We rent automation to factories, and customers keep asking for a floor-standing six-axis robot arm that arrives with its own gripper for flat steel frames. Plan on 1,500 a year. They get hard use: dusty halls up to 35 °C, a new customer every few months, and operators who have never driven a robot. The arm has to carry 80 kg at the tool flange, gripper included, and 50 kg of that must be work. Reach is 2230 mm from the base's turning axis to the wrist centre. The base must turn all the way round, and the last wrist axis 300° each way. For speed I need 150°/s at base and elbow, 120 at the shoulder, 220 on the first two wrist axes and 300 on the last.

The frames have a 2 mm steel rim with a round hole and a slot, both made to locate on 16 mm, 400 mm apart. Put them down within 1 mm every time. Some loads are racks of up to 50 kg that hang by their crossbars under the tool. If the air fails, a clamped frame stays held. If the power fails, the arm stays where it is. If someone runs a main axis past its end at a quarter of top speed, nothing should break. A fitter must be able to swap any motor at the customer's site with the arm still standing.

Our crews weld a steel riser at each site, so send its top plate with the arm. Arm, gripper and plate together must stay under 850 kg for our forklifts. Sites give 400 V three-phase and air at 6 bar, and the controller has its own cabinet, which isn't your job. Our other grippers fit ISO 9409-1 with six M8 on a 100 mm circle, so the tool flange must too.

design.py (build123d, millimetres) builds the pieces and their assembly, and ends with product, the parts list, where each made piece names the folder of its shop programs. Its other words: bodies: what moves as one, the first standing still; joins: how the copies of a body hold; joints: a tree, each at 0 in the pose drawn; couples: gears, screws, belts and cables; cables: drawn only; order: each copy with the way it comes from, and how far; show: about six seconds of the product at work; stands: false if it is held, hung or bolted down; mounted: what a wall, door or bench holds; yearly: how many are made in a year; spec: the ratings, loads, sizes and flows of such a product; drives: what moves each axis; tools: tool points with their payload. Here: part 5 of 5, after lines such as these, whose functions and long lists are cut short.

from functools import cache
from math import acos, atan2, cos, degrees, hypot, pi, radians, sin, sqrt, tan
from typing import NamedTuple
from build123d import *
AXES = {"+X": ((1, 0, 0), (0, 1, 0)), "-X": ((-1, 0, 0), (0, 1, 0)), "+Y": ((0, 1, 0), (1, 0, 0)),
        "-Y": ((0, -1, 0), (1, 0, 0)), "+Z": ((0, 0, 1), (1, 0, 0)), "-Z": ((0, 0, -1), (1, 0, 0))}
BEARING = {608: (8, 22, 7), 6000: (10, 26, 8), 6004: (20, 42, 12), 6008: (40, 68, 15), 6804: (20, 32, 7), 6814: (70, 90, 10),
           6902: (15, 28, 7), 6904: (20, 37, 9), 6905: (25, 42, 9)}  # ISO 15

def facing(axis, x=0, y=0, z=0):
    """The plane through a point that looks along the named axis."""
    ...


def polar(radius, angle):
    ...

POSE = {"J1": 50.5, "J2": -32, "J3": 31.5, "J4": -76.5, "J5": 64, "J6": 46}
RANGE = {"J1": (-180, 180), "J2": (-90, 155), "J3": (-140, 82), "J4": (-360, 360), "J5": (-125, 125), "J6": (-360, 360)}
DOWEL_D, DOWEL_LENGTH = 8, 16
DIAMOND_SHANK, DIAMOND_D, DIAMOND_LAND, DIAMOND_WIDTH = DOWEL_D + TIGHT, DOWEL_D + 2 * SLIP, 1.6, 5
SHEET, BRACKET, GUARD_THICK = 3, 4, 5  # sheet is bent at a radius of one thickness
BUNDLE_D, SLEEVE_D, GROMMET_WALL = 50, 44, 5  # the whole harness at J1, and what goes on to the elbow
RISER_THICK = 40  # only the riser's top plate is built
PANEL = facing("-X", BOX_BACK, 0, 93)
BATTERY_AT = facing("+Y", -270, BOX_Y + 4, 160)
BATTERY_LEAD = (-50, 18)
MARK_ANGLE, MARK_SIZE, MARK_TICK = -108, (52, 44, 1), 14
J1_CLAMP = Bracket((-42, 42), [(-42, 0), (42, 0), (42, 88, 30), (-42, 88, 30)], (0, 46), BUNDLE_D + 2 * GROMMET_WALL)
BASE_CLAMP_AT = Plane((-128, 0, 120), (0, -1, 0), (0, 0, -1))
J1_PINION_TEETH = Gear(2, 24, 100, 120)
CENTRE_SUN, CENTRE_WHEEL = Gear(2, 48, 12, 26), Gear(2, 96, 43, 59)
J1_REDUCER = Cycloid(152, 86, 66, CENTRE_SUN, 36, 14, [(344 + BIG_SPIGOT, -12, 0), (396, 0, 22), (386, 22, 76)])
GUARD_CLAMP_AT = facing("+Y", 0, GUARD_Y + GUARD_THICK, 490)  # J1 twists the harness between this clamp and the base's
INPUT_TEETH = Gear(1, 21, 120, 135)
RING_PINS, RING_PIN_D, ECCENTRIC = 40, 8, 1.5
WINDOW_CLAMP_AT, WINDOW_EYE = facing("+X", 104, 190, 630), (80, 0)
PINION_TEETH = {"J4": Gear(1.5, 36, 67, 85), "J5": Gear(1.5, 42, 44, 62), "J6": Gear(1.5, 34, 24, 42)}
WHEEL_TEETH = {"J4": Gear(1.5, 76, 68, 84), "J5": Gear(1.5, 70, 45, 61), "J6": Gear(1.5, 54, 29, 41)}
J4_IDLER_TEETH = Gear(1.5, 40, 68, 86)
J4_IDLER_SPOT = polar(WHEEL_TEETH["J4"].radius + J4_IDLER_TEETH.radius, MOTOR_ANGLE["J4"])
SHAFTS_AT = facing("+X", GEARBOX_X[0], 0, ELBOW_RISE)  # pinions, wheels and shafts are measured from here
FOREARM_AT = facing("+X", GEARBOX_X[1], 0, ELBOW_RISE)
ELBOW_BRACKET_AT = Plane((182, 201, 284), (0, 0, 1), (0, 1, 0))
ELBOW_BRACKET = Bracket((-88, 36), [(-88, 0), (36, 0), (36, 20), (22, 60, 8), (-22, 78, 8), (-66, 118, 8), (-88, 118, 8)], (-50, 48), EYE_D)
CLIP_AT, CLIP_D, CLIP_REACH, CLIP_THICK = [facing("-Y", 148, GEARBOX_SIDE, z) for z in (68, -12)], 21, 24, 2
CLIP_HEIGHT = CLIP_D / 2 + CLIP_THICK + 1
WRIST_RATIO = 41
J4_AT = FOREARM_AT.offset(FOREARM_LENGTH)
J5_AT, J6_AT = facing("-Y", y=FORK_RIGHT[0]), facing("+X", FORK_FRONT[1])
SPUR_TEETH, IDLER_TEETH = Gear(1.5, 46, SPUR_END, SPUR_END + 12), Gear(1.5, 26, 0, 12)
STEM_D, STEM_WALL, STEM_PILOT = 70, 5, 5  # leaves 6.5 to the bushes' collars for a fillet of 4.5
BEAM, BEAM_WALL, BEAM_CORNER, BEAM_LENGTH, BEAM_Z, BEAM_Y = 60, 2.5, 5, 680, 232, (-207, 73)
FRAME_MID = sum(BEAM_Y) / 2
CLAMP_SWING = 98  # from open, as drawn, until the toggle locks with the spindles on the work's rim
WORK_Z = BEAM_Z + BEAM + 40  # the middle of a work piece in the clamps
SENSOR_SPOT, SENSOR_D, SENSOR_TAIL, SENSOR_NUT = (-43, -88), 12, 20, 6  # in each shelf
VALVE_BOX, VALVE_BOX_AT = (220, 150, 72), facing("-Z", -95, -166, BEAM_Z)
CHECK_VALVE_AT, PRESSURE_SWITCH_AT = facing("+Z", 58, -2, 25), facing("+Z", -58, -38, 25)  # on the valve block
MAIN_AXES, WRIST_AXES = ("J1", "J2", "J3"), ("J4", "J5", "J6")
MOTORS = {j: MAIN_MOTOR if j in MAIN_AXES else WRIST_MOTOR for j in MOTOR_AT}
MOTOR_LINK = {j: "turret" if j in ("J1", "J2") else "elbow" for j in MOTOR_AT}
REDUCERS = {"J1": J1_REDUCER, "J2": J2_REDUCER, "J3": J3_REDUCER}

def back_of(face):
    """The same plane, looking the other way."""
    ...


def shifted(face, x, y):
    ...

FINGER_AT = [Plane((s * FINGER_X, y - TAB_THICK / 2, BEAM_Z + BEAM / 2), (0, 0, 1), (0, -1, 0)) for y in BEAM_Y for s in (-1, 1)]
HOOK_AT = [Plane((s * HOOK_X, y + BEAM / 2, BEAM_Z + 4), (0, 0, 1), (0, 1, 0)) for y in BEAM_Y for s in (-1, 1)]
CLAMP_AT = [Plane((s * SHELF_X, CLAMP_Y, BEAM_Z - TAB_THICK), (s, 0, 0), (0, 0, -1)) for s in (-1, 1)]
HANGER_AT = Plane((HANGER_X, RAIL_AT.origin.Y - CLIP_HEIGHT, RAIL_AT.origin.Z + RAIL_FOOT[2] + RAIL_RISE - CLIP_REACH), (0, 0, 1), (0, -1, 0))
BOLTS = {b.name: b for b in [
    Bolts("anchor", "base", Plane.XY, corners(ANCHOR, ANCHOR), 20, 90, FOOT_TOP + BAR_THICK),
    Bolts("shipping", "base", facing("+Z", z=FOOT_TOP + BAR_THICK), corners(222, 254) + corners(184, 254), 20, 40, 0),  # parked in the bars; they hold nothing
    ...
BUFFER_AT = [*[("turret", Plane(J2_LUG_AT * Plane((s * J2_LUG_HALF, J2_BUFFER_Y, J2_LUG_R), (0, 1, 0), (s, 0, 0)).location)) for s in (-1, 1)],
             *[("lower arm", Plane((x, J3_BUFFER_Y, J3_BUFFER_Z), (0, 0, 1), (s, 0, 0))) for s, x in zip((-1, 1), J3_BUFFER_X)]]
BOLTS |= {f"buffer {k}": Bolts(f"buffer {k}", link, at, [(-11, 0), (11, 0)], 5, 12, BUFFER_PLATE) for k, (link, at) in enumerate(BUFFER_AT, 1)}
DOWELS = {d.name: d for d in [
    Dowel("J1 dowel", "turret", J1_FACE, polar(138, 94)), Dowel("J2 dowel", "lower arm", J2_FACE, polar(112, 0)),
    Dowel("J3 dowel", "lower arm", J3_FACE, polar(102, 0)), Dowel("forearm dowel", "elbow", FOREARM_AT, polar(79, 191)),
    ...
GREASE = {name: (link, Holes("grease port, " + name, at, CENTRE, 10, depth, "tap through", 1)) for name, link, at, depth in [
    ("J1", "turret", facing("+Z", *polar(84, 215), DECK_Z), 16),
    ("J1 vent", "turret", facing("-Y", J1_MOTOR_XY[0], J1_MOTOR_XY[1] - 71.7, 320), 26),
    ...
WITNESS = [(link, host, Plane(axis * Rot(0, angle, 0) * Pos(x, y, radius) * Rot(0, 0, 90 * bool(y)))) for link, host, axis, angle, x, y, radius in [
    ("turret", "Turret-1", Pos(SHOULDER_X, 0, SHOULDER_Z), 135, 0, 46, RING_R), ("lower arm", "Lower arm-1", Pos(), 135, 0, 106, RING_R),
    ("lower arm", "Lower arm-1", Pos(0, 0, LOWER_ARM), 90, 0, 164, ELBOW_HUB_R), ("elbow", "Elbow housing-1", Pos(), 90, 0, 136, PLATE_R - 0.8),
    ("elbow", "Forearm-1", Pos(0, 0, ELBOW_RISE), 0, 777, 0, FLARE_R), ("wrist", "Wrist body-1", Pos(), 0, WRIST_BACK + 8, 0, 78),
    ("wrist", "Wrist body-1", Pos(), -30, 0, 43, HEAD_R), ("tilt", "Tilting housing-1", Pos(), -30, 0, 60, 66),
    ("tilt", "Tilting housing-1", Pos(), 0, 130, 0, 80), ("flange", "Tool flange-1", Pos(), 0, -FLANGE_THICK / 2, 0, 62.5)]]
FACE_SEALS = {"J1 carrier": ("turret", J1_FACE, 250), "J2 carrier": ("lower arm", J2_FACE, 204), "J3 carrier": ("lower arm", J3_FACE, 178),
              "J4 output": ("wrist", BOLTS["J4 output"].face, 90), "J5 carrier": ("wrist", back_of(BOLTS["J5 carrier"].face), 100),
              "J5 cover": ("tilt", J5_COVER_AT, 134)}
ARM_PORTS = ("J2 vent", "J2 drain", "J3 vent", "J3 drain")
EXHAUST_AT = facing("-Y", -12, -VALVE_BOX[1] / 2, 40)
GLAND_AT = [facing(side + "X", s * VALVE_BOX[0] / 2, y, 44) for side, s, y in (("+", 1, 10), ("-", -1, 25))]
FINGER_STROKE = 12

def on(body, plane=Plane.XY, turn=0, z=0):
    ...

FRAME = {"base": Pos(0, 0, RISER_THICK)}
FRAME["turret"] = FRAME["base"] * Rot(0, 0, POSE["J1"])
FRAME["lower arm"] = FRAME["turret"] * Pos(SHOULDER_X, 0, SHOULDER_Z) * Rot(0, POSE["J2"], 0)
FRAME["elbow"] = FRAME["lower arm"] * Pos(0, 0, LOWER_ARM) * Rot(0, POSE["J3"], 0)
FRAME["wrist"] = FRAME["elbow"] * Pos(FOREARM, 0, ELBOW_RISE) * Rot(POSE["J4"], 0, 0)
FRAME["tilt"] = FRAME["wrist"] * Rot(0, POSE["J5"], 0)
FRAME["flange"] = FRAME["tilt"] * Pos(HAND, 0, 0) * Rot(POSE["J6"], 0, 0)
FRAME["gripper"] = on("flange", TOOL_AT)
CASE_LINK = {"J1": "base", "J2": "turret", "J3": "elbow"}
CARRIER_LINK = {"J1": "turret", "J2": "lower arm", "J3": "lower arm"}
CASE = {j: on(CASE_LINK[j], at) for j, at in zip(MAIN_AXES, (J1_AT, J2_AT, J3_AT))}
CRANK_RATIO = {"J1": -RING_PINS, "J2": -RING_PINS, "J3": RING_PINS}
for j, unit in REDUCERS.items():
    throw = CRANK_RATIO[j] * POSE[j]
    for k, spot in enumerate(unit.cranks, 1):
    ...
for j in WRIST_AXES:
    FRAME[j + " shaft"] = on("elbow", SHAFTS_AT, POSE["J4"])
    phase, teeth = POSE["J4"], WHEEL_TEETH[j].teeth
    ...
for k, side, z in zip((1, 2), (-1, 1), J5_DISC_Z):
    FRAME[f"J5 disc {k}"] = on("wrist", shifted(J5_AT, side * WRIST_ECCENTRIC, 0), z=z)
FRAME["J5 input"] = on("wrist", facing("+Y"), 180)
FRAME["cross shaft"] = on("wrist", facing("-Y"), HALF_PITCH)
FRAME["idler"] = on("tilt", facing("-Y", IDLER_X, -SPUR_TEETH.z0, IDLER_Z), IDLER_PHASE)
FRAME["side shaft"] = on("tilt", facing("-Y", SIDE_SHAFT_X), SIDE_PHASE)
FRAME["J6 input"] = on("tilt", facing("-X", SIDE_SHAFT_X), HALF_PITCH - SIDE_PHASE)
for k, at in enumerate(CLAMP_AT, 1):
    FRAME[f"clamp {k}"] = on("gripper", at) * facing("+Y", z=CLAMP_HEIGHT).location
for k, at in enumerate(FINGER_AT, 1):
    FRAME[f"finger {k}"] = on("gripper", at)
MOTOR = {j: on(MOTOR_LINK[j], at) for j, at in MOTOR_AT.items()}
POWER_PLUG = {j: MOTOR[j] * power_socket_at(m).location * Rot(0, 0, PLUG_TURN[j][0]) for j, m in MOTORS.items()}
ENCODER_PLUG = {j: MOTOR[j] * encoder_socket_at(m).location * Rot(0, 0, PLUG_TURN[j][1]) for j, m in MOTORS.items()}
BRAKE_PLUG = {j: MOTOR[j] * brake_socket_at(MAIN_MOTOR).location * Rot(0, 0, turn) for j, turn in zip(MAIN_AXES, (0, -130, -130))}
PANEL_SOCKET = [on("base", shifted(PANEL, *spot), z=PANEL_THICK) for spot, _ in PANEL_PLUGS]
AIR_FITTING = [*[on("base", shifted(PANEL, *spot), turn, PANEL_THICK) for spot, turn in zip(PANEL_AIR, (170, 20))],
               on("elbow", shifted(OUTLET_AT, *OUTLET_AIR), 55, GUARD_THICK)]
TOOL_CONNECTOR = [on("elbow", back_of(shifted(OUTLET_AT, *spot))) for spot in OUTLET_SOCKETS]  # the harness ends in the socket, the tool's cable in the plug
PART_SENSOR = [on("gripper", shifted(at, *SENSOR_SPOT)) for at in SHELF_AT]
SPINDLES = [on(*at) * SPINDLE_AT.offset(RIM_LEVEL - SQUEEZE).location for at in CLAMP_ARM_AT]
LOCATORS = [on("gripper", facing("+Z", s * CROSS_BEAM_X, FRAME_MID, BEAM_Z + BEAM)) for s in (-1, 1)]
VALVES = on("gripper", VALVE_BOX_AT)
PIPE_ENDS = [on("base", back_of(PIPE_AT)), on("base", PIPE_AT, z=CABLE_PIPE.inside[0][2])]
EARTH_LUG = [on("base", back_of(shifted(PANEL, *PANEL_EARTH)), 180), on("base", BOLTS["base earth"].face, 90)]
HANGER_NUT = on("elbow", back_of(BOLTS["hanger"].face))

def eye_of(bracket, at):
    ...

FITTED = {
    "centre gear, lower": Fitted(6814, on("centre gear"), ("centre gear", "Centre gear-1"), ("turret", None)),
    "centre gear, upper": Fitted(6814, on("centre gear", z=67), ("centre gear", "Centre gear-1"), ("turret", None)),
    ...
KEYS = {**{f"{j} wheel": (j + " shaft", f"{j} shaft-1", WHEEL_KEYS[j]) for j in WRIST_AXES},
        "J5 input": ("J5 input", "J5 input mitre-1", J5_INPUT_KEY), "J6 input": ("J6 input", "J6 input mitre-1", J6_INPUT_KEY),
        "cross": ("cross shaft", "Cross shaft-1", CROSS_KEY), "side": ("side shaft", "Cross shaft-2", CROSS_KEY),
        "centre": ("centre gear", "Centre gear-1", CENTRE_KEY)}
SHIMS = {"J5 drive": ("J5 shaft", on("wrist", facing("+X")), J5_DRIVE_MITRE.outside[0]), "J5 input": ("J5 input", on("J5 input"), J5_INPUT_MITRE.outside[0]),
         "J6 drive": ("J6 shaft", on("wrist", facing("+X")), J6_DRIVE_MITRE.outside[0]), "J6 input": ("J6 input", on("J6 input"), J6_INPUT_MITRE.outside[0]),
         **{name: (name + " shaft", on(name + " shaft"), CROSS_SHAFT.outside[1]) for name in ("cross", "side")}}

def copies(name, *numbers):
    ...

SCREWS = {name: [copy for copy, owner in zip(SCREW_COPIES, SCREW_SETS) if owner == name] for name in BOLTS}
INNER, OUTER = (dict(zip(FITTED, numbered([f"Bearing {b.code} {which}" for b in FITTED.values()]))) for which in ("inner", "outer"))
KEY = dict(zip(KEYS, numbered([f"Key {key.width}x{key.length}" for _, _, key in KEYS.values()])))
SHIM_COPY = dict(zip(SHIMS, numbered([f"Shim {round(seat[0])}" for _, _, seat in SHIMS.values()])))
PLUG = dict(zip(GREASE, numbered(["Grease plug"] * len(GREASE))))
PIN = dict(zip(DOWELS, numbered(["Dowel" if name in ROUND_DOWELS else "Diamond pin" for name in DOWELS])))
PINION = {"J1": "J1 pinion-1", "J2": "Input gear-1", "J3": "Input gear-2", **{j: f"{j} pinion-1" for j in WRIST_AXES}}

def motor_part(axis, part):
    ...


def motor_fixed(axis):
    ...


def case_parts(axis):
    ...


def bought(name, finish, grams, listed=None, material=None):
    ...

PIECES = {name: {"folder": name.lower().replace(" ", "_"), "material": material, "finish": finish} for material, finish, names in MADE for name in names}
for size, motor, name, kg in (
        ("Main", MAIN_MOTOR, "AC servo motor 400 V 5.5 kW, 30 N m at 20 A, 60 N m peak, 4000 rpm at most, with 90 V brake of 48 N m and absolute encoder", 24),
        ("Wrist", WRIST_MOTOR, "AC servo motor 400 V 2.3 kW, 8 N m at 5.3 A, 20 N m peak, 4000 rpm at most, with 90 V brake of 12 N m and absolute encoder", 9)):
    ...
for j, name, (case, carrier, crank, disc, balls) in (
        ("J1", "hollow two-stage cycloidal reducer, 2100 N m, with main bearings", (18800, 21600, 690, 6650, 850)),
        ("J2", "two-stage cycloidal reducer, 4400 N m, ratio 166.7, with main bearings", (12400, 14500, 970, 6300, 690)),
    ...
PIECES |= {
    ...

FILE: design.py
    "Diamond pin": bought(f"diamond dowel pin, hardened and ground, press-in shank {DOWEL_D} s6, head {DIAMOND_D:g}, {DOWEL_LENGTH} long", "steel", None),
    **{f"Key {k.width}x{k.length}": bought(f"parallel key {k.width} x {k.height} x {k.length}, DIN 6885 A", "steel", None) for _, _, k in KEYS.values()},
    **{f"Bearing {code} {which}": bought(f"BEARING {code}" if bore < 30 and code < 6904 else
                                         f"deep groove ball bearing {code}, {bore} x {outside} x {width}", "steel", None)
       for code, (bore, outside, width) in BEARING.items() for which in ("inner", "outer")},
    **{f"Screw M{b.d}x{b.length}": {"bought": f"ISO4762 M{b.d}x{b.length}", "finish": "blackened steel"} for b in BOLTS.values()},
}

# ---------------------------------------------------------------- bodies and joins

FOUR, SIX = (1, 2, 3, 4), (1, 2, 3, 4, 5, 6)
BODIES = {
    "base": ["Riser plate-1", "Base-1"],
    "turret": ["Turret-1", "Stop dog-1", "Harness guard-1", "Turret clamp-1", "Pipe seal-1", "Zero pin-1", "J1 clamp-2", "J1 grommet-2"],
    "lower arm": ["Lower arm-1", "Shoulder cover-1", "Elbow cover-1", "Arm clamp-1", "Grommet-1", "Window clamp-1", "Grommet-3"],
    "elbow": ["Elbow housing-1", "Forearm-1", "Elbow bracket-1", "Outlet plate-1", "Rail foot-1", "Hose rail-1", "J4 case-1", "J4 main bearing-1",
              "J4 idler pin-1", "Wrist O-ring-1", "Forearm O-ring-1", "Grommet-2", "Air fitting-3", "Nut M10-3",
              *copies("Tool connector", 1, 2), *copies("Nut M16", 1, 2), *copies("J4 shaft seal", 1, 2), *copies("Cable clip", 1, 2, 3),
              "Rail clip-1", "Nut M6-2"],
    "wrist": ["Wrist body-1", "J4 output-1", *copies("Neck spacer", 1, 2), "Trunnion-1", "J5 carrier-1"],
    "tilt": ["Tilting housing-1", "J5 case-1", *copies("J5 main bearing", 1, 2), "J5 cover-1", "Gear cover-1", "Idler pin-1", "J6 case-1",
             "J6 main bearing-1", "Wrist O-ring-2", "J6 O-ring-1", "Circlip-1", "Pin circlip-1", "Support seal-1"],
    "flange": ["Tool flange-1", "J6 output-1", "Centre plug-1", "Insulating disc-1", "Adapter plate-1", "Stem-1", "Stem head-1", "Centre plate-1", "Valve box-1",
               "Valve lid-1", "Valve block-1", "Check valve-1", "Pressure switch-1", "Cross beam-3",
               *[c for name in ("Long beam", "Cross beam", "Shelf", "Clamp body", "Part sensor", "Locating pin") for c in copies(name, 1, 2)],
               *copies("Pin circlip", 2, 3), *copies("Pin shim", 1, 2), *copies("Insulating bush", *SIX), *copies("Washer M8", *SIX),
               *[c for name in ("Beam cap", "Finger tab", "Cheek", "Hook", "Hook lip", "Finger body", "Nut M12") for c in copies(name, *FOUR)]],
    "centre gear": ["Centre gear-1", "Centre wheel-1"],
    "J4 shaft": ["J4 shaft-1", "J4 wheel-1", "J4 input-1", "J5 shaft seal-1"],
    "J5 shaft": ["J5 shaft-1", "J5 wheel-1", "J5 drive mitre-1", "Hub spacer-1", "J6 shaft seal-1"],
    "J6 shaft": ["J6 shaft-1", "J6 wheel-1", "J6 drive mitre-1"],
    "J5 input": ["J5 input mitre-1", "J5 input-1"],
    "J6 input": ["J6 input mitre-1", "J6 input-1"],
    "cross shaft": ["Cross shaft-1", "Wrist spur gear-1", "Gear washer-1"],
    "side shaft": ["Cross shaft-2", "Wrist spur gear-2", "Gear washer-2", "Shaft spacer-1"],
    "idler": ["Idler gear-1"],
    "J4 idler": ["J4 idler-1"],
    **{j + " rotor": [motor_part(j, "rotor"), PINION[j]] for j in MOTORS},
    **{f"{j} crank {k}": [f"{j} crank-{k}"] for j in MAIN_AXES for k in (1, 2, 3)},
    **{f"{j} disc {k}": [f"{j} cycloidal disc-{k}"] for j in (*MAIN_AXES, "J5") for k in (1, 2)},
    **{f"clamp {k}": [f"Clamp shaft-{k}", *[c for name in ("Clamp arm", "Clamp cap", "Clamp washer", "Clamp spindle", "Spindle foot", "Nut M8")
                                           for c in copies(name, 2 * k - 1, 2 * k)]] for k in (1, 2)},
    **{f"finger {k}": [f"Finger jaw-{k}"] for k in FOUR},
}
CARRIED = [
    *[(MOTOR_LINK[j], [*motor_fixed(j), motor_part(j, "cap"), motor_part(j, "O-ring"), f"Power plug-{j[1]}", f"Encoder plug-{j[1]}"]) for j in MOTORS],
    *[(CASE_LINK[j], [*case_parts(j), f"{j} O-ring-1"]) for j in MAIN_AXES],
    *[(CARRIER_LINK[j], [f"{j} carrier-1"]) for j in MAIN_AXES],
    *[(MOTOR_LINK[j], [f"Brake plug-{j[1]}"]) for j in MAIN_AXES],
    *[(b.link, SCREWS[name]) for name, b in BOLTS.items()],
    *[(b.inner[0], [INNER[name]]) for name, b in FITTED.items()], *[(b.outer[0], [OUTER[name]]) for name, b in FITTED.items()],
    *[(KEYS[name][0], [copy]) for name, copy in KEY.items()],
    *[(SHIMS[name][0], [copy]) for name, copy in SHIM_COPY.items()],
    *[(link, [f"Witness mark-{k}"]) for k, (link, _, _) in enumerate(WITNESS, 1)],
    *[(GREASE[name][0], [copy]) for name, copy in PLUG.items()],
    *[(DOWELS[name].link, [copy]) for name, copy in PIN.items()],
    *[(link, [name + " O-ring-1"]) for name, (link, _, _) in FACE_SEALS.items()],
    *[(link, [f"Buffer-{k}", f"Buffer plate-{k}"]) for k, (link, _) in enumerate(BUFFER_AT, 1)],
]


def body_of(link):
    return "flange" if link == "gripper" else link


for link, carried in CARRIED:
    BODIES[body_of(link)] += carried

PIN_HOST = dict(zip(DOWELS, ("J1 carrier-1", "J2 carrier-1", "J3 carrier-1", "Elbow housing-1", "Wrist body-1", "Tool flange-1", "Tool flange-1",
                             "Adapter plate-1", "Adapter plate-1", "Stem head-1", "Stem head-1")))
JOINS = [
    *[[INNER[name], b.inner[1], "press"] for name, b in FITTED.items() if b.inner[1]],
    *[[OUTER[name], b.outer[1], b.outer_join] for name, b in FITTED.items() if b.outer[1]],
    *[[copy, KEYS[name][1], "press"] for name, copy in KEY.items()],
    *[[PIN[name], host, "press"] for name, host in PIN_HOST.items()],
    *[[f"{j} wheel-1", f"{j} shaft-1", "press"] for j in WRIST_AXES],
    *[[f"{j} input mitre-1", f"{j} input-1", "press"] for j in ("J5", "J6")],
    ["Support seal-1", "Tilting housing-1", "press"], ["Pipe seal-1", "Turret-1", "press"], ["Idler pin-1", "Tilting housing-1", "press"],
    ["Cable pipe-1", "Base-1", "press"], ["J4 idler pin-1", "Elbow housing-1", "press"], ["Zero mark-1", "J1 case-1", "glue"],
    ["Centre wheel-1", "Centre gear-1", "press"], *[[f"Buffer-{k}", f"Buffer plate-{k}", "glue"] for k in FOUR],
    *[[f"J4 shaft seal-{k}", "Forearm-1", "press"] for k in (1, 2)], ["J5 shaft seal-1", "J4 shaft-1", "press"], ["J6 shaft seal-1", "J5 shaft-1", "press"],
    *[[f"Pipe bush-{k}", "Cable pipe-1", "press"] for k in (1, 2)], ["Zero pin-1", "Turret-1", "press"], ["Rail clip-1", "Hose rail-1", "clamp"],
    *[[f"Witness mark-{k}", host, "glue"] for k, (_, host, _) in enumerate(WITNESS, 1)],
    # MAG fillet welds
    *[[f"Shelf-{k}", f"Cross beam-{k}", "weld"] for k in (1, 2)],
    ["Hose rail-1", "Rail foot-1", "weld"], ["Stem-1", "Adapter plate-1", "weld"], ["Stem-1", "Stem head-1", "weld"],
    *[["Cross beam-3", other, "weld"] for other in ("Centre plate-1", "Long beam-1", "Long beam-2")],
    *[[f"{name}-{k}", f"Long beam-{n}", "weld"] for name in ("Cross beam", "Shelf") for k in (1, 2) for n in (1, 2)],
    *[join for k in FOUR for join in ([f"Beam cap-{k}", f"Long beam-{(k + 1) // 2}", "weld"], [f"Finger tab-{k}", f"Beam cap-{k}", "weld"],
                                      [f"Cheek-{k}", f"Shelf-{2 - k % 2}", "weld"], [f"Hook lip-{k}", f"Hook-{k}", "weld"])],
]

# ---------------------------------------------------------------- joints, gearing and drives


def way(place, axis="+Z"):
    """A named axis, or a vector, of a place, as a direction of the product."""
    return tuple(((place * Pos(*(AXES[axis][0] if isinstance(axis, str) else axis))).position - place.position).normalized())


def hinge(name, parent, body=None, place=None, axis="+Z", **more):
    place = place or FRAME[body or name]
    return {"name": name, "type": "hinge", "on": parent, "moves": body or name, "at": tuple(place.position), "axis": way(place, axis), **more}


def couple(follows, drive, ratio, follower, driver, **more):
    return {"follows": follows, "drive": drive, "ratio": ratio, "between": [follower, driver], **more}


LINKS = ("base", "turret", "lower arm", "elbow", "wrist", "tilt", "flange")
AXIS_AT = [CASE["J1"] * Pos(0, 0, 40), CASE["J2"] * Pos(0, 0, 30), CASE["J3"] * Pos(0, 0, 30), on("elbow", J4_AT, z=12),
           on("tilt", back_of(J5_AT)), on("tilt", J6_AT, z=13)]
JOINTS = [
    *[hinge(j, LINKS[k], LINKS[k + 1], AXIS_AT[k], range=[end - POSE[j] for end in RANGE[j]]) for k, j in enumerate(POSE)],
    *[hinge(j + " rotor", MOTOR_LINK[j]) for j in MOTORS],
    *[hinge(f"{j} crank {k}", CARRIER_LINK[j]) for j in MAIN_AXES for k in (1, 2, 3)],
    *[hinge(f"{j} disc {k}", f"{j} crank 1", place=FRAME[f"{j} crank 1"] * Pos(side * ECCENTRIC, 0, z))
      for j in MAIN_AXES for k, side, z in zip((1, 2), (1, -1), REDUCERS[j].disc_z)],
    *[hinge(f"J5 disc {k}", "J5 input") for k in (1, 2)],
    hinge("centre gear", "turret"), hinge("J4 idler", "elbow"), hinge("J4 shaft", "elbow"), hinge("J5 shaft", "wrist"), hinge("J6 shaft", "wrist"),
    hinge("J5 input", "wrist"), hinge("cross shaft", "wrist"), hinge("idler", "tilt"), hinge("side shaft", "tilt"), hinge("J6 input", "tilt"),
    *[hinge(f"clamp {k}", "flange", range=[0, CLAMP_SWING]) for k in (1, 2)],
    *[hinge(f"finger {k}", "flange", axis="+Y", type="slide", range=[0, FINGER_STROKE]) for k in FOUR],
]
SPUR_RATIO = SPUR_TEETH.teeth / IDLER_TEETH.teeth

COUPLES = [
    *[couple(f"{j} disc {k}", j, -ratio, f"{j} cycloidal disc-{k}", f"{j} {'carrier' if j in ('J1', 'J2') else 'case'}-1", unit=True)
      for j, ratio in {**CRANK_RATIO, "J5": -WRIST_RATIO}.items() for k in (1, 2)],
    *[couple(f"{j} crank {k}", f"{j} disc 1", -1, f"{j} crank-{k}", f"{j} cycloidal disc-1", unit=True) for j in MAIN_AXES for k in (1, 2, 3)],
    couple("centre gear", "J1 crank 1", -J1_REDUCER.planet_teeth / CENTRE_SUN.teeth, "Centre gear-1", "J1 crank-1"),
    couple("J1 rotor", "centre gear", CENTRE_WHEEL.teeth / J1_PINION_TEETH.teeth, "J1 pinion-1", "Centre wheel-1"),
    *[couple(j + " rotor", f"{j} crank 1", -REDUCERS[j].planet_teeth / INPUT_TEETH.teeth - 1 / RING_PINS, PINION[j], f"{j} crank-1", planet=True)
      for j in ("J2", "J3")],
    couple("J4 shaft", "J4", -WRIST_RATIO, "J4 input-1", "J4 output-1", unit=True),
    couple("J5 input", "J5 disc 1", 1, "J5 input-1", "J5 cycloidal disc-1", unit=True),
    couple("J5 shaft", "J5 input", -1, "J5 drive mitre-1", "J5 input mitre-1"),
    couple("J6 input", "J6", WRIST_RATIO, "J6 input-1", "J6 output-1", unit=True),
    couple("side shaft", "J6 input", -1, "Cross shaft-2", "J6 input mitre-1"),
    couple("idler", "side shaft", -SPUR_RATIO, "Idler gear-1", "Wrist spur gear-2"),
    couple("cross shaft", "idler", -1 / SPUR_RATIO, "Wrist spur gear-1", "Idler gear-1"),
    couple("J6 shaft", "cross shaft", -1, "J6 drive mitre-1", "Cross shaft-1"),
    *[couple(j + " rotor", j + " shaft", -WHEEL_TEETH[j].teeth / PINION_TEETH[j].teeth, PINION[j], f"{j} wheel-1") for j in ("J5", "J6")],
    couple("J4 idler", "J4 shaft", -WHEEL_TEETH["J4"].teeth / J4_IDLER_TEETH.teeth, "J4 idler-1", "J4 wheel-1"),
    couple("J4 rotor", "J4 idler", -J4_IDLER_TEETH.teeth / PINION_TEETH["J4"].teeth, "J4 pinion-1", "J4 idler-1"),
]
# Rated and peak N m, and degrees a second. Each is within the reducer's rating (2.5 times that at peak), and within the motor's
# torque x ratio x 0.85 and its 4000 rpm. The ratios are 120, 166.7, 132.4, 86.6, 68.3 and 65.1.
# A main motor gives its 30 N m for good up to 1750 rpm, and above that for the seconds of a move. J2's brake holds twice the load at full reach.
RATINGS = {"J1": (2100, 5250, 175), "J2": (4250, 8000, 140), "J3": (2500, 5000, 175),
           "J4": (400, 950, 250), "J5": (400, 950, 250), "J6": (200, 500, 355)}
DRIVES = [
    *[{"joint": j, "by": [motor_part(j, "stator"), motor_part(j, "rotor")], "rated": rated, "peak": peak, "speed": speed, "brake": True,
       **({"with": f"J{int(j[1]) - 1}"} if j in ("J5", "J6") else {})} for j, (rated, peak, speed) in RATINGS.items()],
    # A clamp swings with 20 N m; its toggle then closes with 120 N m, 1700 N on the rim through its two spindles, and stays locked without air.
    *[{"joint": f"clamp {k}", "by": [f"Clamp body-{k}", f"Clamp shaft-{k}"], "rated": 20, "peak": 120, "speed": 120, "brake": True} for k in (1, 2)],
    *[{"joint": f"finger {k}", "by": [f"Finger body-{k}", f"Finger jaw-{k}"], "rated": 45, "peak": 60, "speed": 100} for k in FOUR],
]

# ---------------------------------------------------------------- harness: (body, point, heading) in each link's frame

FORWARD, BACK, RISING, FALLING = (1, 0, 0), (-1, 0, 0), (0, 0, 1), (0, 0, -1)


def through_eye(body, eye, reach=10):
    return [(body, tuple(eye.offset(z).origin), tuple(eye.z_dir)) for z in (-reach, BRACKET + reach)]


def through_clip(at):
    return through_eye("elbow", Plane(shifted(at.offset(CLIP_HEIGHT), -CLIP_REACH, 0).origin, z_dir=-at.y_dir))


THROUGH_J1 = [*through_eye("base", eye_of(J1_CLAMP, BASE_CLAMP_AT), 32), ("base", (0, 0, 138), RISING), ("base", (0, 0, 356), RISING),
              *through_eye("turret", eye_of(J1_CLAMP, GUARD_CLAMP_AT))]
TURRET_SLEEVE = [("turret", (-46, 24, 606), (-1, 0, 0.35)), ("turret", (-150, 42, 570), (-0.6, 0.1, -1)), ("turret", (-178, 48, 460), FALLING),
                 ("turret", (-186, 58, 380), (0, 0.2, -1)), ("turret", (-184, 134, 314), (0.25, 1, -0.2)), ("turret", (-88, 218, 310), (1, 0.5, 0)),
                 ("turret", (66, 247, 322), (1, 0.1, 0)), ("turret", (235, 285, 338), (1, 0.2, 0.4)), ("lower arm", (5, 300, -5), (0.4, 0, 1)),
                 ("lower arm", (-20, 260, 195), RISING)]
THROUGH_ARM = [("lower arm", (-20, 260, 235), RISING), ("lower arm", (0, 214, 330), (0, -0.7, 1)), ("lower arm", (0, 170, 460), RISING),
               ("lower arm", (0, 228, 578), (0.15, 0.9, 0.7)), *through_eye("lower arm", shifted(WINDOW_CLAMP_AT, *WINDOW_EYE))]
# The loop between the window clamp and the elbow bracket is 1000 long; J3 at -140 takes 900 of it, round the cover.
ELBOW_SLEEVE = [("lower arm", (209, 279, 694), (0.5, 0.3, 0.8)), ("elbow", (310, 454, 95), (0.7, 0.6, 0.4)), ("elbow", (446, 408, 252), (0, -0.8, 0.6)),
                ("elbow", (320, 240, 262), (-0.9, -0.2, -0.3)), *through_eye("elbow", eye_of(ELBOW_BRACKET, ELBOW_BRACKET_AT), 6)]
TO_ELBOW = [*THROUGH_J1, *TURRET_SLEEVE, *THROUGH_ARM, *ELBOW_SLEEVE]
OVER_MOTORS = [("elbow", (88, 252, 300), RISING), ("elbow", (190, 215, 384), (1, -1, 0.1)), ("elbow", (244, 100, 376), (0, -1, -0.2)),
               ("elbow", (244, -50, 352), (0, -1, -0.1)), ("elbow", (190, -140, 335), (-1, -0.4, -0.3)), ("elbow", (134, -152, 270), FALLING)]


def route(points, side=(0, 0)):
    """The points in the product's frame; side sets a strand off the bundle's middle."""
    through, across = [], Vector(0, 1, 0)
    for body, point, heading in points:
        ahead = Vector(way(FRAME[body], heading))
        if through:  # carried round the bend without twist
            middle = (ahead + Vector(through[-1][2])).normalized()
            across -= middle * 2 * across.dot(middle)
        across = (across - ahead * across.dot(ahead)).normalized()
        at = (FRAME[body] * Pos(*point)).position + across * side[0] + ahead.cross(across) * side[1]
        through.append([body_of(body), tuple(at), tuple(ahead)])
    return through


def end(body, place, point, heading):
    return [[body_of(body), tuple((place * Pos(*point)).position), way(place, heading)]]


def cable(d, *legs, finish="black rubber"):
    return {"d": d, "finish": finish, "through": [point for leg in legs for point in leg]}


def band(body, point, heading, d):
    """A tie round a bundle."""
    place = on(body, Plane(point, z_dir=heading))
    return cable(3, *[end(body, place * Rot(0, 0, a), (d / 2 + 1, 0, 0), (0, 1, 0)) for a in range(0, 361, 90)], finish=WHITE)


SLEEVE, TEAL, WHITE = "#6c6e72 plastic", "#2b8fa6 plastic", "#dcdcda plastic"
POWER_D = {"J1": 14, "J2": 16, "J3": 14, "J4": 10, "J5": 10, "J6": 10}  # four cores, brake pair, screen and sheath
ENCODER_D, SERVICE_D = 5.5, 9
# Where each line lies in the bundle; those of J1 and J2 leave it before the sleeve.
STRANDS = {"J1": (17, -4), "J2": (-4, -16), "J3": (3, -2), "J4": (-4, 9), "J5": (-14, 6), "J6": (5, 15), "air": (9, -13), "tool 1": (-15, -4), "tool 2": (13, 8)}
ENCODER_STRANDS = {"J1": (21, 6), "J2": (-16, -15), "J3": (-3, 18), "J4": (-7, -5), "J5": (-11, 14), "J6": (-7, 1)}
PAST_PEDESTAL = [("turret", (70, 26, 590), FORWARD), ("turret", (128, 32, 530), FALLING), ("turret", (132, 32, 458), FALLING), ("turret", (134, -28, 398), (0, -1, 0))]
TRUNK = {"J1": THROUGH_J1, "J2": THROUGH_J1, "J4": TO_ELBOW, **dict.fromkeys(("J3", "J5", "J6"), TO_ELBOW + OVER_MOTORS)}
UNDER_J3 = [*[point for at in CLIP_AT for point in through_clip(at)], ("elbow", (10, -110, -122), (-1, 0.1, 0))]
POWER_WAY = {"J1": route(PAST_PEDESTAL, (0, -8)) + route([("turret", (156, -104, 450), (0.1, -0.5, 1))]),
             "J2": route(PAST_PEDESTAL, (0, 8)) + route([("turret", (166, -74, 402), (0.9, -0.8, 0.25))]),
             "J3": route(UNDER_J3, (3, 0)), "J4": route([("elbow", (88, 240, 205), (-1, -0.1, -0.2))])}
ENCODER_WAY = {"J1": route(PAST_PEDESTAL, (-9, 0)) + route([("turret", (170, -80, 520), RISING), ("turret", (150, -60, 630), (-0.5, 0, 1))]),
               "J2": route(PAST_PEDESTAL, (9, 0)) + route([("turret", (165, -205, 410), (0, -1, 0.6))]),
               "J3": route([*UNDER_J3, ("elbow", (-160, -140, -40), (0, -1, 0.6))], (-7, 0)), "J4": route([("elbow", (20, 222, 205), (-1, -0.6, 0))]),
               "J5": route([("elbow", (30, -122, 222), (-1, 0.5, 0))]), "J6": route([("elbow", (60, -175, 195), (-1, 0, -0.4)), ("elbow", (-40, -150, 125), (-0.7, 0.7, -0.2))])}
BRAKE_WAY = {"J1": [("turret", (162, -180, 462), (-0.1, -1, -0.8))], "J2": [("turret", (205, -92, 398), (1, 0.3, 0.5))], "J3": [("elbow", (-104, -50, -78), (-0.3, 0.6, 1))]}
TOOL_LOOPS = [[("elbow", (235, -205, 110), (0.7, -0.3, -1)), ("elbow", (361, -253, -55), FALLING), ("elbow", (305, -215, -153), (-1, 0.5, 0))],
              [("elbow", (215, -180, 110), (0.6, -0.2, -1)), ("elbow", (330, -215, -50), FALLING), ("elbow", (280, -205, -130), (-1, 0.2, 0.2))]]
# The gripper's hose and cable are held by the rail's clip and the valve box's gland, and their sleeve is strapped to the stem. There are
# 1620 of them between clip and gland; a full turn of J4 and one of J6 take 1540 at the worst angle of J5.
TO_GRIPPER = [("elbow", (304, -140, 207), (0.5, 0.2, 0.85)), *through_clip(HANGER_AT), ("elbow", (900, 75, 392), (1, 0.3, -0.2)),
              ("tilt", (60, -125, 170), (1, 0.2, 0))]
WRAPPED = [("gripper", (-105, 25, 5), (-0.2, -0.8, 0.6)), ("gripper", (-125, -110, 75), (0.6, -0.7, 0.4)), ("gripper", (10, -155, 112), (1, -0.1, 0.1)),
           ("gripper", (190, -205, 105), (1, -0.2, 0))]
TO_GLAND = [("gripper", (236, -200, 148), (0, 0.3, 1)), ("gripper", (185, -178, 188), BACK)]
STEM_STRAP = [("gripper", (*polar(r, 221), 75), (*polar(1, 221), 0)) for r in (STEM_D / 2 + 4, 145)]  # from a loop that slips round the stem
HARNESS_TIE = [("turret", (66, 202, 341), FORWARD), ("turret", (72, 246, 351), (0, 1, 0)), ("turret", (64, 274, 322), FALLING),
               ("turret", (58, 243, 293), (0, -1, 0)), ("turret", (55, 219, 322), RISING), ("turret", (55, 208, 339), (0.3, -1, 0.4))]  # to the turret clamp
# Each clamp and finger: its place, its ports, and the way to it from the valve box.
ACTUATORS = [
    (CLAMP_AT[0], (0, 0, 76), [((-268, -140, 122), (-0.2, 1, -0.4))]),
    (CLAMP_AT[1], (0, 0, 76), [((-245, -130, 135), (0.3, 1, -0.4)), ((0, -66, 130), FORWARD), ((240, -62, 112), FORWARD)]),
    (FINGER_AT[0], (-8, 0, 24), [((-350, -186, 200), (-1, -0.2, 0.1)), ((-410, -262, 225), (-0.5, -0.5, 1))]),
    (FINGER_AT[1], (-8, 0, 24), [((-250, -130, 128), (0.3, 1, -0.4)), ((0, -76, 130), FORWARD), ((340, -170, 150), (1, -0.5, 0.4)), ((410, -262, 225), (0.5, -0.5, 1))]),
    (FINGER_AT[2], (-8, 0, 24), [((-255, -130, 122), (0, 1, -0.4)), ((-290, 30, 140), (-1, 0.3, 0.6)), ((-410, 18, 225), (-0.5, 0, 1))]),
    (FINGER_AT[3], (-8, 0, 24), [((-240, -130, 128), (0.3, 1, -0.4)), ((0, -56, 130), FORWARD), ((290, 30, 140), (1, 0.1, 0.4)), ((410, 18, 225), (0.5, 0, 1))])]
SENSOR_WAY = [[((-250, -140, 130), (0.1, 1, -0.4)), ((-242, -20, 135), (0, 1, 0.3))], [((-235, -130, 135), (0.3, 1, -0.4)), ((0, -86, 130), FORWARD), ((200, -140, 140), (1, -0.4, 0.3))]]


def from_valves(k, spot, points, side=(0, 0)):
    """From the valve block, through its place in the gland, and on along the gripper."""
    return [*end("flange", VALVES, (-45, 1.5 * k - 20, 44 + spot[1]), BACK),
            *[point for z in (-4, 21) for point in end("flange", VALVES * GLAND_AT[1].location, (*spot, z), RISING)],
            *route([("gripper", *point) for point in points], side)]


def to_floor(d, place, start, heading, x, drop, finish="black rubber"):
    return cable(d, end("base", place, start, heading),
                 route([("base", (x, -160, 20 - drop), (0, -1, -0.3)), ("base", (x + 150, -330 - 3 * drop, d / 2 - RISER_THICK), (1, -0.5, 0))]), finish=finish)


CABLES = [
    *[cable(d, end("base", PANEL_SOCKET[0], (2.4 * STRANDS[j][0], 0, -14), FALLING), route(TRUNK[j], STRANDS[j]), POWER_WAY.get(j, []),
            end(MOTOR_LINK[j], POWER_PLUG[j], (46, 0, 22.4), BACK)) for j, d in POWER_D.items()],
    *[cable(ENCODER_D, end("base", PANEL_SOCKET[1], (7 * k - 25, 0, -14), FALLING), route(TRUNK[j], ENCODER_STRANDS[j]), ENCODER_WAY[j],
            end(MOTOR_LINK[j], ENCODER_PLUG[j], (30, 0, 12.8), BACK)) for k, j in enumerate(MOTORS)],
    # the brake pair branches off its power cable
    *[cable(5, POWER_WAY[j][-1:], route(BRAKE_WAY[j]), end(MOTOR_LINK[j], BRAKE_PLUG[j], (30, 0, 12.8), BACK)) for j in MAIN_AXES],
    *[cable(SERVICE_D, end("base", PANEL_SOCKET[2], (12 * k - 6, 0, -14), FALLING), route(TO_ELBOW + OVER_MOTORS, STRANDS[f"tool {k + 1}"]), route(loop),
            end("elbow", TOOL_CONNECTOR[k], (0, 0, -14), RISING)) for k, loop in enumerate(TOOL_LOOPS)],
    cable(SERVICE_D, end("base", AIR_FITTING[0], (0, 0, -11), FALLING), route([("base", (-270, -50, 108), (1, 0.2, -0.3))]),
          route(TO_ELBOW + OVER_MOTORS[:-2], STRANDS["air"]),
          route([("elbow", (240, -140, 340), (0, -1, 0.1)), ("elbow", (236, -190, 390), RISING), ("elbow", (172, -192, 456), BACK),
                 ("elbow", (112, -182, 380), FALLING), ("elbow", (190, -135, 180), (0.5, 0.2, -1)), ("elbow", (275, -75, 20), (0, 0.5, -1)),
                 ("elbow", (222, -42, -32), (-1, 0, -0.3))]), end("elbow", AIR_FITTING[2], (0, 0, -11), RISING)),
    cable(56, route(TURRET_SLEEVE), finish=SLEEVE), cable(SLEEVE_D, route(TURRET_SLEEVE[-1:] + THROUGH_ARM + ELBOW_SLEEVE), finish=SLEEVE),
    cable(40, route(WRAPPED), finish=WHITE), cable(3, route(HARNESS_TIE + HARNESS_TIE[:1]), finish=WHITE),
    band(*TURRET_SLEEVE[3], 56), band("turret", (-187, 64, 362), (-0.1, 0.5, -1), 56), *[band(*OVER_MOTORS[k], SLEEVE_D) for k in (1, 2, 3)],
    *[band(*point, 40) for point in WRAPPED], band(*UNDER_J3[-1], 20), *[band(*point, 20) for point in (TO_GRIPPER[0], *TO_GRIPPER[-2:])],
    band("gripper", (0, 0, 75), RISING, STEM_D + 6), cable(3, route(STEM_STRAP), finish=WHITE),
    cable(14, end("elbow", AIR_FITTING[2], (28, 0, 82), FORWARD), route(TO_GRIPPER + WRAPPED + TO_GLAND, (0, 3)), end("flange", VALVES, (132, 13, 44), BACK),
          end("flange", VALVES, (106, 13, 44), BACK), end("flange", VALVES * CHECK_VALVE_AT.location, (7, 5, 19), (-1, -0.6, 0)), finish=WHITE),
    cable(6, end("elbow", TOOL_CONNECTOR[1], (0, 0, 40), RISING), route([("elbow", (268, -36, -20), (0.4, -0.3, 1))]), route(TO_GRIPPER + WRAPPED + TO_GLAND, (0, -7)),
          end("flange", VALVES, (132, 2.5, 44), BACK), end("flange", VALVES, (106, 2.5, 44), BACK), end("flange", VALVES, (45, -30, 44), BACK), finish=TEAL),
    cable(4, end("base", on("base", BATTERY_AT), (*BATTERY_LEAD, 0), FALLING), end("base", on("base", BATTERY_AT), (*BATTERY_LEAD, -30), FALLING),
          end("base", PANEL_SOCKET[1], (29, 0, -14), RISING), finish="red plastic"),
    cable(4, end("base", EARTH_LUG[0], (19, 0, 3), (1, 0, 0.6)), route([("base", (-340, 22, 60), (0.1, -1, 0))]), end("base", PANEL_SOCKET[0], (34, -12, -14), RISING),
          finish="green plastic"),
    cable(5, end("base", EARTH_LUG[1], (19, 0, 3), (1, 0, 0.8)), route([("base", (-420, 160, 30), (-1, -0.3, -0.6)), ("base", (-690, -60, 2.5 - RISER_THICK), (0, -1, 0)),
                                                                    ("base", (-520, -410, 2.5 - RISER_THICK), (1, -0.5, 0))]), finish="green plastic"),
    *[to_floor(d, place, (0, 0, 136), RISING, x, drop) for place, (d, x, drop) in zip(PANEL_SOCKET, ((28, -620, 10), (16, -580, 0), (16, -660, 20)))],
    to_floor(10, AIR_FITTING[0], (28, 0, 82), FORWARD, -520, -12, WHITE),
    cable(8, end("flange", VALVES * EXHAUST_AT.location, (0, 0, -15), RISING), end("flange", VALVES * EXHAUST_AT.location, (0, 0, 4), RISING), finish=TEAL),
    # two air lines, to close and to open, and a sensor lead for each clamp and finger
    *[cable(4, from_valves(3 * k, polar(8, 60 * k + 6 * side), points, (side, 0)), end("flange", on("gripper", at) * Pos(2 * side, 0), port, FALLING), finish=TEAL)
      for side in (-2.5, 2.5) for k, (at, port, points) in enumerate(ACTUATORS)],
    *[cable(3, from_valves(3 * k + 1, polar(4.2, 45 * k), points, (0, 3.5)), end("flange", on("gripper", at) * Pos(0, 6), port, FALLING))
      for k, (at, port, points) in enumerate(ACTUATORS)],
    *[cable(3, from_valves(19 + 2 * k, polar(4.2, 270 + 45 * k), points), end("flange", PART_SENSOR[k], (0, 0, -SENSOR_TAIL), RISING)) for k, points in enumerate(SENSOR_WAY)],
    cable(3, end("flange", VALVES * PRESSURE_SWITCH_AT.location, (0, 0, 26), RISING), end("flange", VALVES, (-47, -38, 66), FORWARD), end("flange", VALVES, (-36, -38, 55), FALLING)),
]


# ---------------------------------------------------------------- order of assembly


def put(names, place=None, axis="+Z", travel=60):
    names = [names] if isinstance(names, str) else names
    return {"put": names, "from": way(place, axis), "travel": travel} if place else {"put": names}


def thread_in(name, place, *moves):
    """Several straight moves, in the coordinates of place, from the piece's seat outward."""
    return {"put": [name], "path": [tuple((place * Pos(*move)).position - place.position) for move in moves]}


def bolt(name, depth=10):
    """depth: how far the screws are lowered before their tips reach the holes."""
    b = BOLTS[name]
    return put(SCREWS[name], on(b.link, b.face), travel=b.length + depth)


def bolt_sideways(name):
    """Screws under an overhang come in from outside their circle."""
    b = BOLTS[name]
    return [thread_in(screw, on(b.link, b.face), (0, 0, b.length + 10), (3 * x, 3 * y, 0)) for screw, (x, y) in zip(SCREWS[name], b.spots)]


def fix(names, bolts, travel=60, depth=10):
    """Puts a piece on from the side of its screws' heads, then the screws."""
    return [put(names, on(BOLTS[bolts].link, BOLTS[bolts].face), travel=travel), bolt(bolts, depth)]


def group(name, *steps):
    return {"group": name, "steps": list(steps)}


def bearing(name, axis, travel=60):
    return put([INNER[name], OUTER[name]], FITTED[name].place, axis, travel)


def key(name):
    return put(KEY[name], FRAME[KEYS[name][0]], "+X", 20)


def shim(name):
    return put(SHIM_COPY[name], SHIMS[name][1], "-Z")


def dowel(name, axis="+Z"):
    return put(PIN[name], on(DOWELS[name].link, DOWELS[name].face), axis, 20)


def plug(name):
    return put(PLUG[name], on(GREASE[name][0], GREASE[name][1].face), travel=20)


def stretch(name):
    return {"put": [name], "in_place": "opened"}


def fit_buffer(k):
    name = f"buffer {k}"
    return [group(name, put(f"Buffer plate-{k}"), put(f"Buffer-{k}", on(*BUFFER_AT[k - 1]))), *fix("@" + name, name)]


def bulkhead(name, nut, place):
    return [put(name, place), put(nut, place, "-Z", 15)]


def fit_motor(j):
    return [group(j + " motor", put([*motor_fixed(j), motor_part(j, "rotor")]), stretch(motor_part(j, "O-ring")),
                  *fix(PINION[j], j + " pinion"), *fix(motor_part(j, "cap"), j + " cap"), *([bolt(j + " terminal")] if j in MAIN_AXES else [])),
            *fix(f"@{j} motor", j + " motor", 170, 240)]


def main_reducer(j):
    """Its pin is pressed in on the bench, with an anvil under the carrier's rear plate."""
    return group(j + " reducer", put([*case_parts(j), f"{j} carrier-1", *copies(f"{j} crank", 1, 2, 3), *copies(f"{j} cycloidal disc", 1, 2)]),
                 dowel(j + " dowel"), stretch(f"{j} O-ring-1"), stretch(f"{j} carrier O-ring-1"))


def fit_clamp_arm(k, n, side):
    return [put(f"Clamp arm-{n}", on(f"clamp {k}"), side + "Z"), *fix(f"Clamp washer-{n}", f"clamp arm {k}{side}"), *fix(f"Clamp cap-{n}", f"clamp cap {n}")]


def fit_shaft(j):
    return [group(j + " shaft", put(f"{j} shaft-1"), key(j + " wheel"), put(f"{j} wheel-1", FRAME[j + " shaft"], "-Z"),
                  bearing(j + " shaft", "+Z", 850), *[put(seal, FRAME[j + " shaft"], "-Z") for seal in BODIES[j + " shaft"] if "seal" in seal]),
            put(f"@{j} shaft", FRAME[j + " shaft"], "-Z", 880)]


GRIPPER = FRAME["gripper"]
ORDER = [
    put("Riser plate-1"), group("base", put("Base-1"), *fix("J1 clamp-1", "base clamp", 150)), put("@base", on("base")), plug("J1 drain"),
    *fix(copies("Hold down bar", 1, 2), "anchor", 200), bolt("shipping"),
    group("pipe", put("Cable pipe-1"), *[put(f"Pipe bush-{k}", at) for k, at in enumerate(PIPE_ENDS, 1)]),
    put("@pipe", on("base")), main_reducer("J1"), *fix("@J1 reducer", "J1 case", 200),
    put("Zero mark-1", on("base", turn=MARK_ANGLE), "+X"),
    group("centre gear", put("Centre gear-1"), key("centre"), put("Centre wheel-1", on("base")),
          bearing("centre gear, lower", "-Z"), bearing("centre gear, upper", "+Z")),
    put("@centre gear", on("base"), travel=130),
    group("turret", put("Turret-1"), put(["Pipe seal-1", "Zero pin-1"], on("base"), "-Z", 90), *fix("Stop dog-1", "stop dog")),
    *fix("@turret", "J1 carrier", 220),  # lowered over two guide studs in the carrier
    plug("J1"), plug("J1 vent"), plug("J2"),
    main_reducer("J2"), *fix("@J2 reducer", "J2 case"), *fit_buffer(1), *fit_buffer(2),
    *fix("Lower arm-1", "J2 carrier", 100), *fit_buffer(3), *fit_buffer(4),
    main_reducer("J3"), put("@J3 reducer", CASE["J3"], "-Z", 100), bolt("J3 carrier"),
    *fix("Elbow housing-1", "J3 case", 120), *map(plug, ARM_PORTS), plug("J3"), plug("gearbox"), plug("gearbox vent"),
    *fix("Shoulder cover-1", "shoulder cover"), *fix("Elbow cover-1", "elbow cover"),
    *fix("Harness guard-1", "guard", 250), *[step for j in MAIN_AXES for step in fit_motor(j)],
    group("J4 idler", put("J4 idler-1"), bearing("J4 idler 2", "-Z"), bearing("J4 idler 1", "-Z")),
    thread_in("@J4 idler", on("elbow", SHAFTS_AT), (-J4_IDLER_SPOT[0], -J4_IDLER_SPOT[1], 0), (0, 0, 90)), put("J4 idler pin-1", on("J4 idler")),
    stretch("Forearm O-ring-1"),
    dowel("forearm dowel"), group("forearm", put("Forearm-1"), put("J4 shaft seal-1", on("elbow"), "-X"), put("J4 shaft seal-2", on("elbow"), "+X", 80),
                                  *[step for j in WRIST_AXES for step in fit_shaft(j)], bearing("tail", "-Z"), plug("J4"), plug("J4 vent")),
    put("@forearm", on("elbow", FOREARM_AT), travel=120),  # slid home over two guide studs
    *bolt_sideways("forearm"), *[step for j in WRIST_AXES[::-1] for step in fit_motor(j)],
    group("J4 reducer", put(["J4 case-1", "J4 main bearing-1", "J4 output-1", "J4 input-1"]), stretch("Wrist O-ring-1"), stretch("J4 output O-ring-1")),
    *fix("@J4 reducer", "J4 case", 280),
    group("wrist body", put("Wrist body-1"), dowel("J4 dowel", "-Z"),
          group("drive mitres", put("J5 drive mitre-1"), shim("J5 drive"), bearing("neck 1", "-Z", 80),
                put(["Hub spacer-1", "Neck spacer-2"], on("wrist"), "-X"), bearing("neck 2", "-Z"),
                group("inner mitre", put("J6 drive mitre-1"), shim("J6 drive"), bearing("nose 1", "-Z"), bearing("nose 2", "-Z")), put("@inner mitre", on("wrist"), "+X")),
          put("@drive mitres", on("wrist"), "-X", 200), put("Neck spacer-1", on("wrist"), "-X", 100)),
    *fix("@wrist body", "J4 output", 220),
    group("fork", put("Tilting housing-1"), put(["Idler pin-1", "Support seal-1"], on("tilt"), "+Y"),
          group("side shaft", put("Cross shaft-2"), shim("side"), bearing("side 1", "-Z"), bearing("side 2", "-Z"), put("Shaft spacer-1", on("tilt"), "+Y"), key("side")),
          put("@side shaft", on("tilt"), "+Y", 100), put("Circlip-1", on("tilt"), "+Y")),
    put("@fork", on("tilt"), "+X", 200),
    group("J5 reducer", put(["J5 case-1", *copies("J5 main bearing", 1, 2), "J5 carrier-1", "J5 input-1", *copies("J5 cycloidal disc", 1, 2)]),
          stretch("Wrist O-ring-2"), stretch("J5 carrier O-ring-1"), stretch("J5 cover O-ring-1"),
          group("J5 mitre", put("J5 input mitre-1"), shim("J5 input"), key("J5 input")), put("@J5 mitre", on("J5 input"))),
    *fix("@J5 reducer", "J5 carrier", 100), *fix("J5 cover-1", "J5 case"), plug("wrist"),
    group("trunnion", put("Trunnion-1"), bearing("support", "-Z"),
          group("cross shaft", put("Cross shaft-1"), shim("cross"), bearing("cross 1", "-Z")), put("@cross shaft", on("cross shaft")), bearing("cross 2", "-Z"), key("cross")),
    *fix("@trunnion", "trunnion", 100), put(copies("Wrist spur gear", 1, 2), on("tilt"), "+Y"),
    *fix("Gear washer-1", "cross gear"), *fix("Gear washer-2", "side gear"),
    group("idler", put("Idler gear-1"), bearing("idler", "-Z")), put("@idler", on("tilt"), "+Y"), put("Pin circlip-1", on("tilt"), "+Y"),
    *fix("Gear cover-1", "gear cover"), plug("wrist vent"),
    group("J6 reducer", put(["J6 case-1", "J6 main bearing-1", "J6 output-1", "J6 input-1"]), stretch("J6 O-ring-1"),
          group("J6 mitre", put("J6 input mitre-1"), shim("J6 input"), key("J6 input")), put("@J6 mitre", on("J6 input")),
          put("Centre plug-1", on("flange"), "+X", 20)),
    *fix("@J6 reducer", "J6 case"), plug("J6"), plug("J6 vent"),
    group("tool flange", put("Tool flange-1"), dowel("J6 dowel", "-Z"), dowel("tool dowel")), *fix("@tool flange", "tool flange"),
    *[put(f"Witness mark-{k}", on(link, face), travel=10) for k, (link, _, face) in enumerate(WITNESS, 1)],

    group("panel", put("Connector plate-1"), bolt("earth"), put("Earth lug-1", EARTH_LUG[0]), put("Nut M6-1", EARTH_LUG[0]),
          *[step for k, name in enumerate(["Power socket-1", *copies("Panel socket", 1, 2)], 1) for step in fix(name, f"panel socket {k}")],
          *[step for k in (1, 2) for step in bulkhead(f"Air fitting-{k}", f"Nut M10-{k}", AIR_FITTING[k - 1])]),
    *fix("@panel", "panel"), put(["Power hood-1", *copies("Panel plug", 1, 2)], on("base", PANEL)), *fix("Earth lug-2", "base earth"),
    *fix("Battery case-1", "battery case"), put(copies("Cell", *FOUR), on("base", BATTERY_AT)), *fix("Battery lid-1", "battery lid"),
    *fix("Turret clamp-1", "turret clamp", 20), *fix("Arm clamp-1", "arm clamp"), *fix("Window clamp-1", "window clamp"),
    *fix("J1 clamp-2", "guard clamp", 30), *fix("Cable clip-1", "clip 1"), *fix("Cable clip-2", "clip 2"),
    *fix("Elbow bracket-1", "elbow bracket"), *fix("Outlet plate-1", "outlet plate"),
    *map(stretch, copies("J1 grommet", 1, 2) + copies("Grommet", 1, 2, 3)), *bulkhead("Air fitting-3", "Nut M10-3", AIR_FITTING[2]),

    *[step for k in (1, 2) for step in bulkhead(f"Tool connector-{k}", f"Nut M16-{k}", TOOL_CONNECTOR[k - 1])],
    *[thread_in(f"Brake plug-{j[1]}", MOTOR[j], (8.2, 0, 0), (0, 0, -25), (0, 250, 0)) for j in MAIN_AXES],
    *[thread_in(f"Power plug-{j[1]}", MOTOR[j], (20, 0, 0), (0, 0, -200)) for j in MOTORS],
    *[put(f"Encoder plug-{j[1]}", place, travel=15) for j, place in ENCODER_PLUG.items()],
    group("rail", put("Rail foot-1"), put("Hose rail-1", on("elbow"))), *fix("@rail", "rail"),
    put("Rail clip-1", on("elbow"), "+X", 120), *fix("Cable clip-3", "hanger"), put("Nut M6-2", HANGER_NUT, travel=20),

    put("Insulating disc-1", GRIPPER), group("stem", put("Adapter plate-1"), put("Stem-1", GRIPPER), put("Stem head-1", GRIPPER),
                                             *[dowel(f"{name} dowel {k}") for name in ("adapter", "frame") for k in (1, 2)],
                                             *[thread_in(f"{name}-{k}", GRIPPER, (0, 0, 20), (3 * x, 3 * y, 0))
                                               for name in ("Insulating bush", "Washer M8") for k, (x, y) in zip(SIX, BOLTS["tool"].spots)]),
    put("@stem", GRIPPER), *bolt_sideways("tool"),
    group("frame", put("Long beam-1"), put(copies("Cross beam", 1, 2, 3), GRIPPER, "+Y"), put("Long beam-2", GRIPPER, "+Y"),
          put(["Centre plate-1", *copies("Shelf", 1, 2)], GRIPPER, "-Z"), put(copies("Cheek", *FOUR), GRIPPER, "-Z"),
          *[put(copies(name, *ks), GRIPPER, axis) for name in ("Beam cap", "Finger tab") for ks, axis in (((1, 3), "-X"), ((2, 4), "+X"))]),
    *fix("@frame", "frame"),
    *[step for k, at in zip(FOUR, HOOK_AT) for step in (
        group(f"hook {k}", put(f"Hook-{k}"), put(f"Hook lip-{k}", on("gripper", at), "-X")), put(f"@hook {k}", on("gripper", at)))],
    *[thread_in(screw, GRIPPER, (0, -2 * BEAM, 0), (0, 0, 2 * BEAM)) for k in FOUR for screw in SCREWS[f"hook {k}"]],
    *[step for k in FOUR for step in (put([f"Finger body-{k}", f"Finger jaw-{k}"], on(f"finger {k}")), bolt(f"finger {k}"))],
    *[step for k in (1, 2) for step in (
        group(f"clamp {k}", put([f"Clamp body-{k}", f"Clamp shaft-{k}"]),
              *fit_clamp_arm(k, 2 * k - 1, "+"), *fit_clamp_arm(k, 2 * k, "-")),
        *fix(f"@clamp {k}", f"clamp {k}"))],
    *[step for n, at in zip(FOUR, SPINDLES) for step in (put([f"Clamp spindle-{n}", f"Spindle foot-{n}"], at, "-Z", 35), put(f"Nut M8-{n}", at, travel=20))],
    *[step for k, at in enumerate(LOCATORS, 1) for step in (*bulkhead(f"Locating pin-{k}", f"Pin shim-{k}", at), put(f"Pin circlip-{k + 1}", at, "-Z", 15))],
    *fix("Valve box-1", "valve box", depth=VALVE_BOX[2]), *fix("Valve block-1", "valves", 70),
    put(["Check valve-1", "Pressure switch-1"], VALVES, travel=70), *fix("Valve lid-1", "valve lid", 20),
    *[step for k, at in enumerate(PART_SENSOR, 1) for step in (group(f"sensor {k}", put(f"Part sensor-{k}"), put(f"Nut M12-{2 * k - 1}", at, "-Z")),
                                                               *bulkhead(f"@sensor {k}", f"Nut M12-{2 * k}", at))],
]

FINGERS = [f"finger {k}" for k in FOUR]


def toward(seconds, *angles, clamps=0, fingers=0):
    move = {j: angle - POSE[j] for j, angle in zip(POSE, angles)}
    return {"move": {**move, "clamp 1": clamps, "clamp 2": clamps, **dict.fromkeys(FINGERS, fingers)}, "seconds": seconds}


CLOSED = {"clamps": CLAMP_SWING, "fingers": FINGER_STROKE}
SHOW = [toward(1.5, 0, -28, 28, 0, 90, 0), toward(1.3, -35, 35, -5, 0, 60, -35), toward(0.9, -35, 35, -5, 0, 60, -35, **CLOSED),
        toward(1.1, -20, -10, 0, 0, 100, 60, **CLOSED), toward(1.5, *POSE.values())]

product = {
    "name": "Six-axis handling robot with beam gripper",
    "yearly": 1500,
    "pieces": PIECES,
    "bodies": BODIES,
    "joins": JOINS,
    "joints": JOINTS,
    "couples": COUPLES,
    "drives": DRIVES,
    # 50 kg in the clamps and the 30 kg gripper make the arm's 80. The hooks carry only with the tool pointing down, where J4 and J5 feel little moment.
    "tools": [{"on": "Tool flange-1", "at": tuple(on("gripper", facing("+Z", 0, FRAME_MID, WORK_Z)).position), "payload_kg": 50}],
    # Rails, all from the controller's cabinet, which holds their breakers and fuses. Its stop circuit, with the cell's gates, cuts drives and brakes.
    #   400 V three-phase, one amplifier channel an axis. The motors give 1.5 N m an ampere, and make 353 V at J2's top speed of 3890 rpm.
    #   Rated (peak): J1 14 A (34) and J3 15 A (30) on 4 mm2; J2 20 A (38) on 6 mm2; J4 to J6 5 A (11) on 1 mm2. Bundled at 40 C,
    #   these 90 C cores carry 18, 22 and 7.5 A. J1 to J3 have the 40 A contacts of Power hood-1, and J4 to J6 its 16 A contacts.
    #   90 V DC, 0.4 A a brake, one output an axis, through its 10 A contacts and two more cores of each power cable; J1 to J3 have brake plugs.
    #   5 V, 0.3 A an encoder, with its serial pair, in each encoder cable, through Panel plug-1.
    #   24 V, 2 A and IO-Link for the valve block, through Panel plug-2 and Tool connector-2; Tool connector-1 is spare. The block's inputs read
    #   both clamps, the four fingers, both part sensors and the pressure switch; the arm moves off only when they report a grip.
    #   6 V from the four cells keeps the encoders' counts: battery lead to the encoders' socket, then the encoder cables.
    #   Earth: a core of each power cable to its motor's frame, a lead to the connector plate, and a cable of its own to the base.
    #   Air at 6 bar: Air fitting-1, harness, Air fitting-3, check valve, valve block; a valve for each clamp and each pair of fingers. Air fitting-2 is spare.
    "cables": CABLES,
    "order": ORDER,
    "show": SHOW,
    "stands": False,
    "mounted": ["Riser plate-1"],
    "spec": {"grams": 610000 + 30000 + 110000,
             "mates": [["Tool flange-1", "PCD 100"]],
             "flows": [{"of": "air", "bar": 6, "in": tuple((at * Pos(25, 0, 82)).position), "out": tuple((at * Pos(0, 0, -5)).position)}
                       for at in AIR_FITTING[::2]]},
}
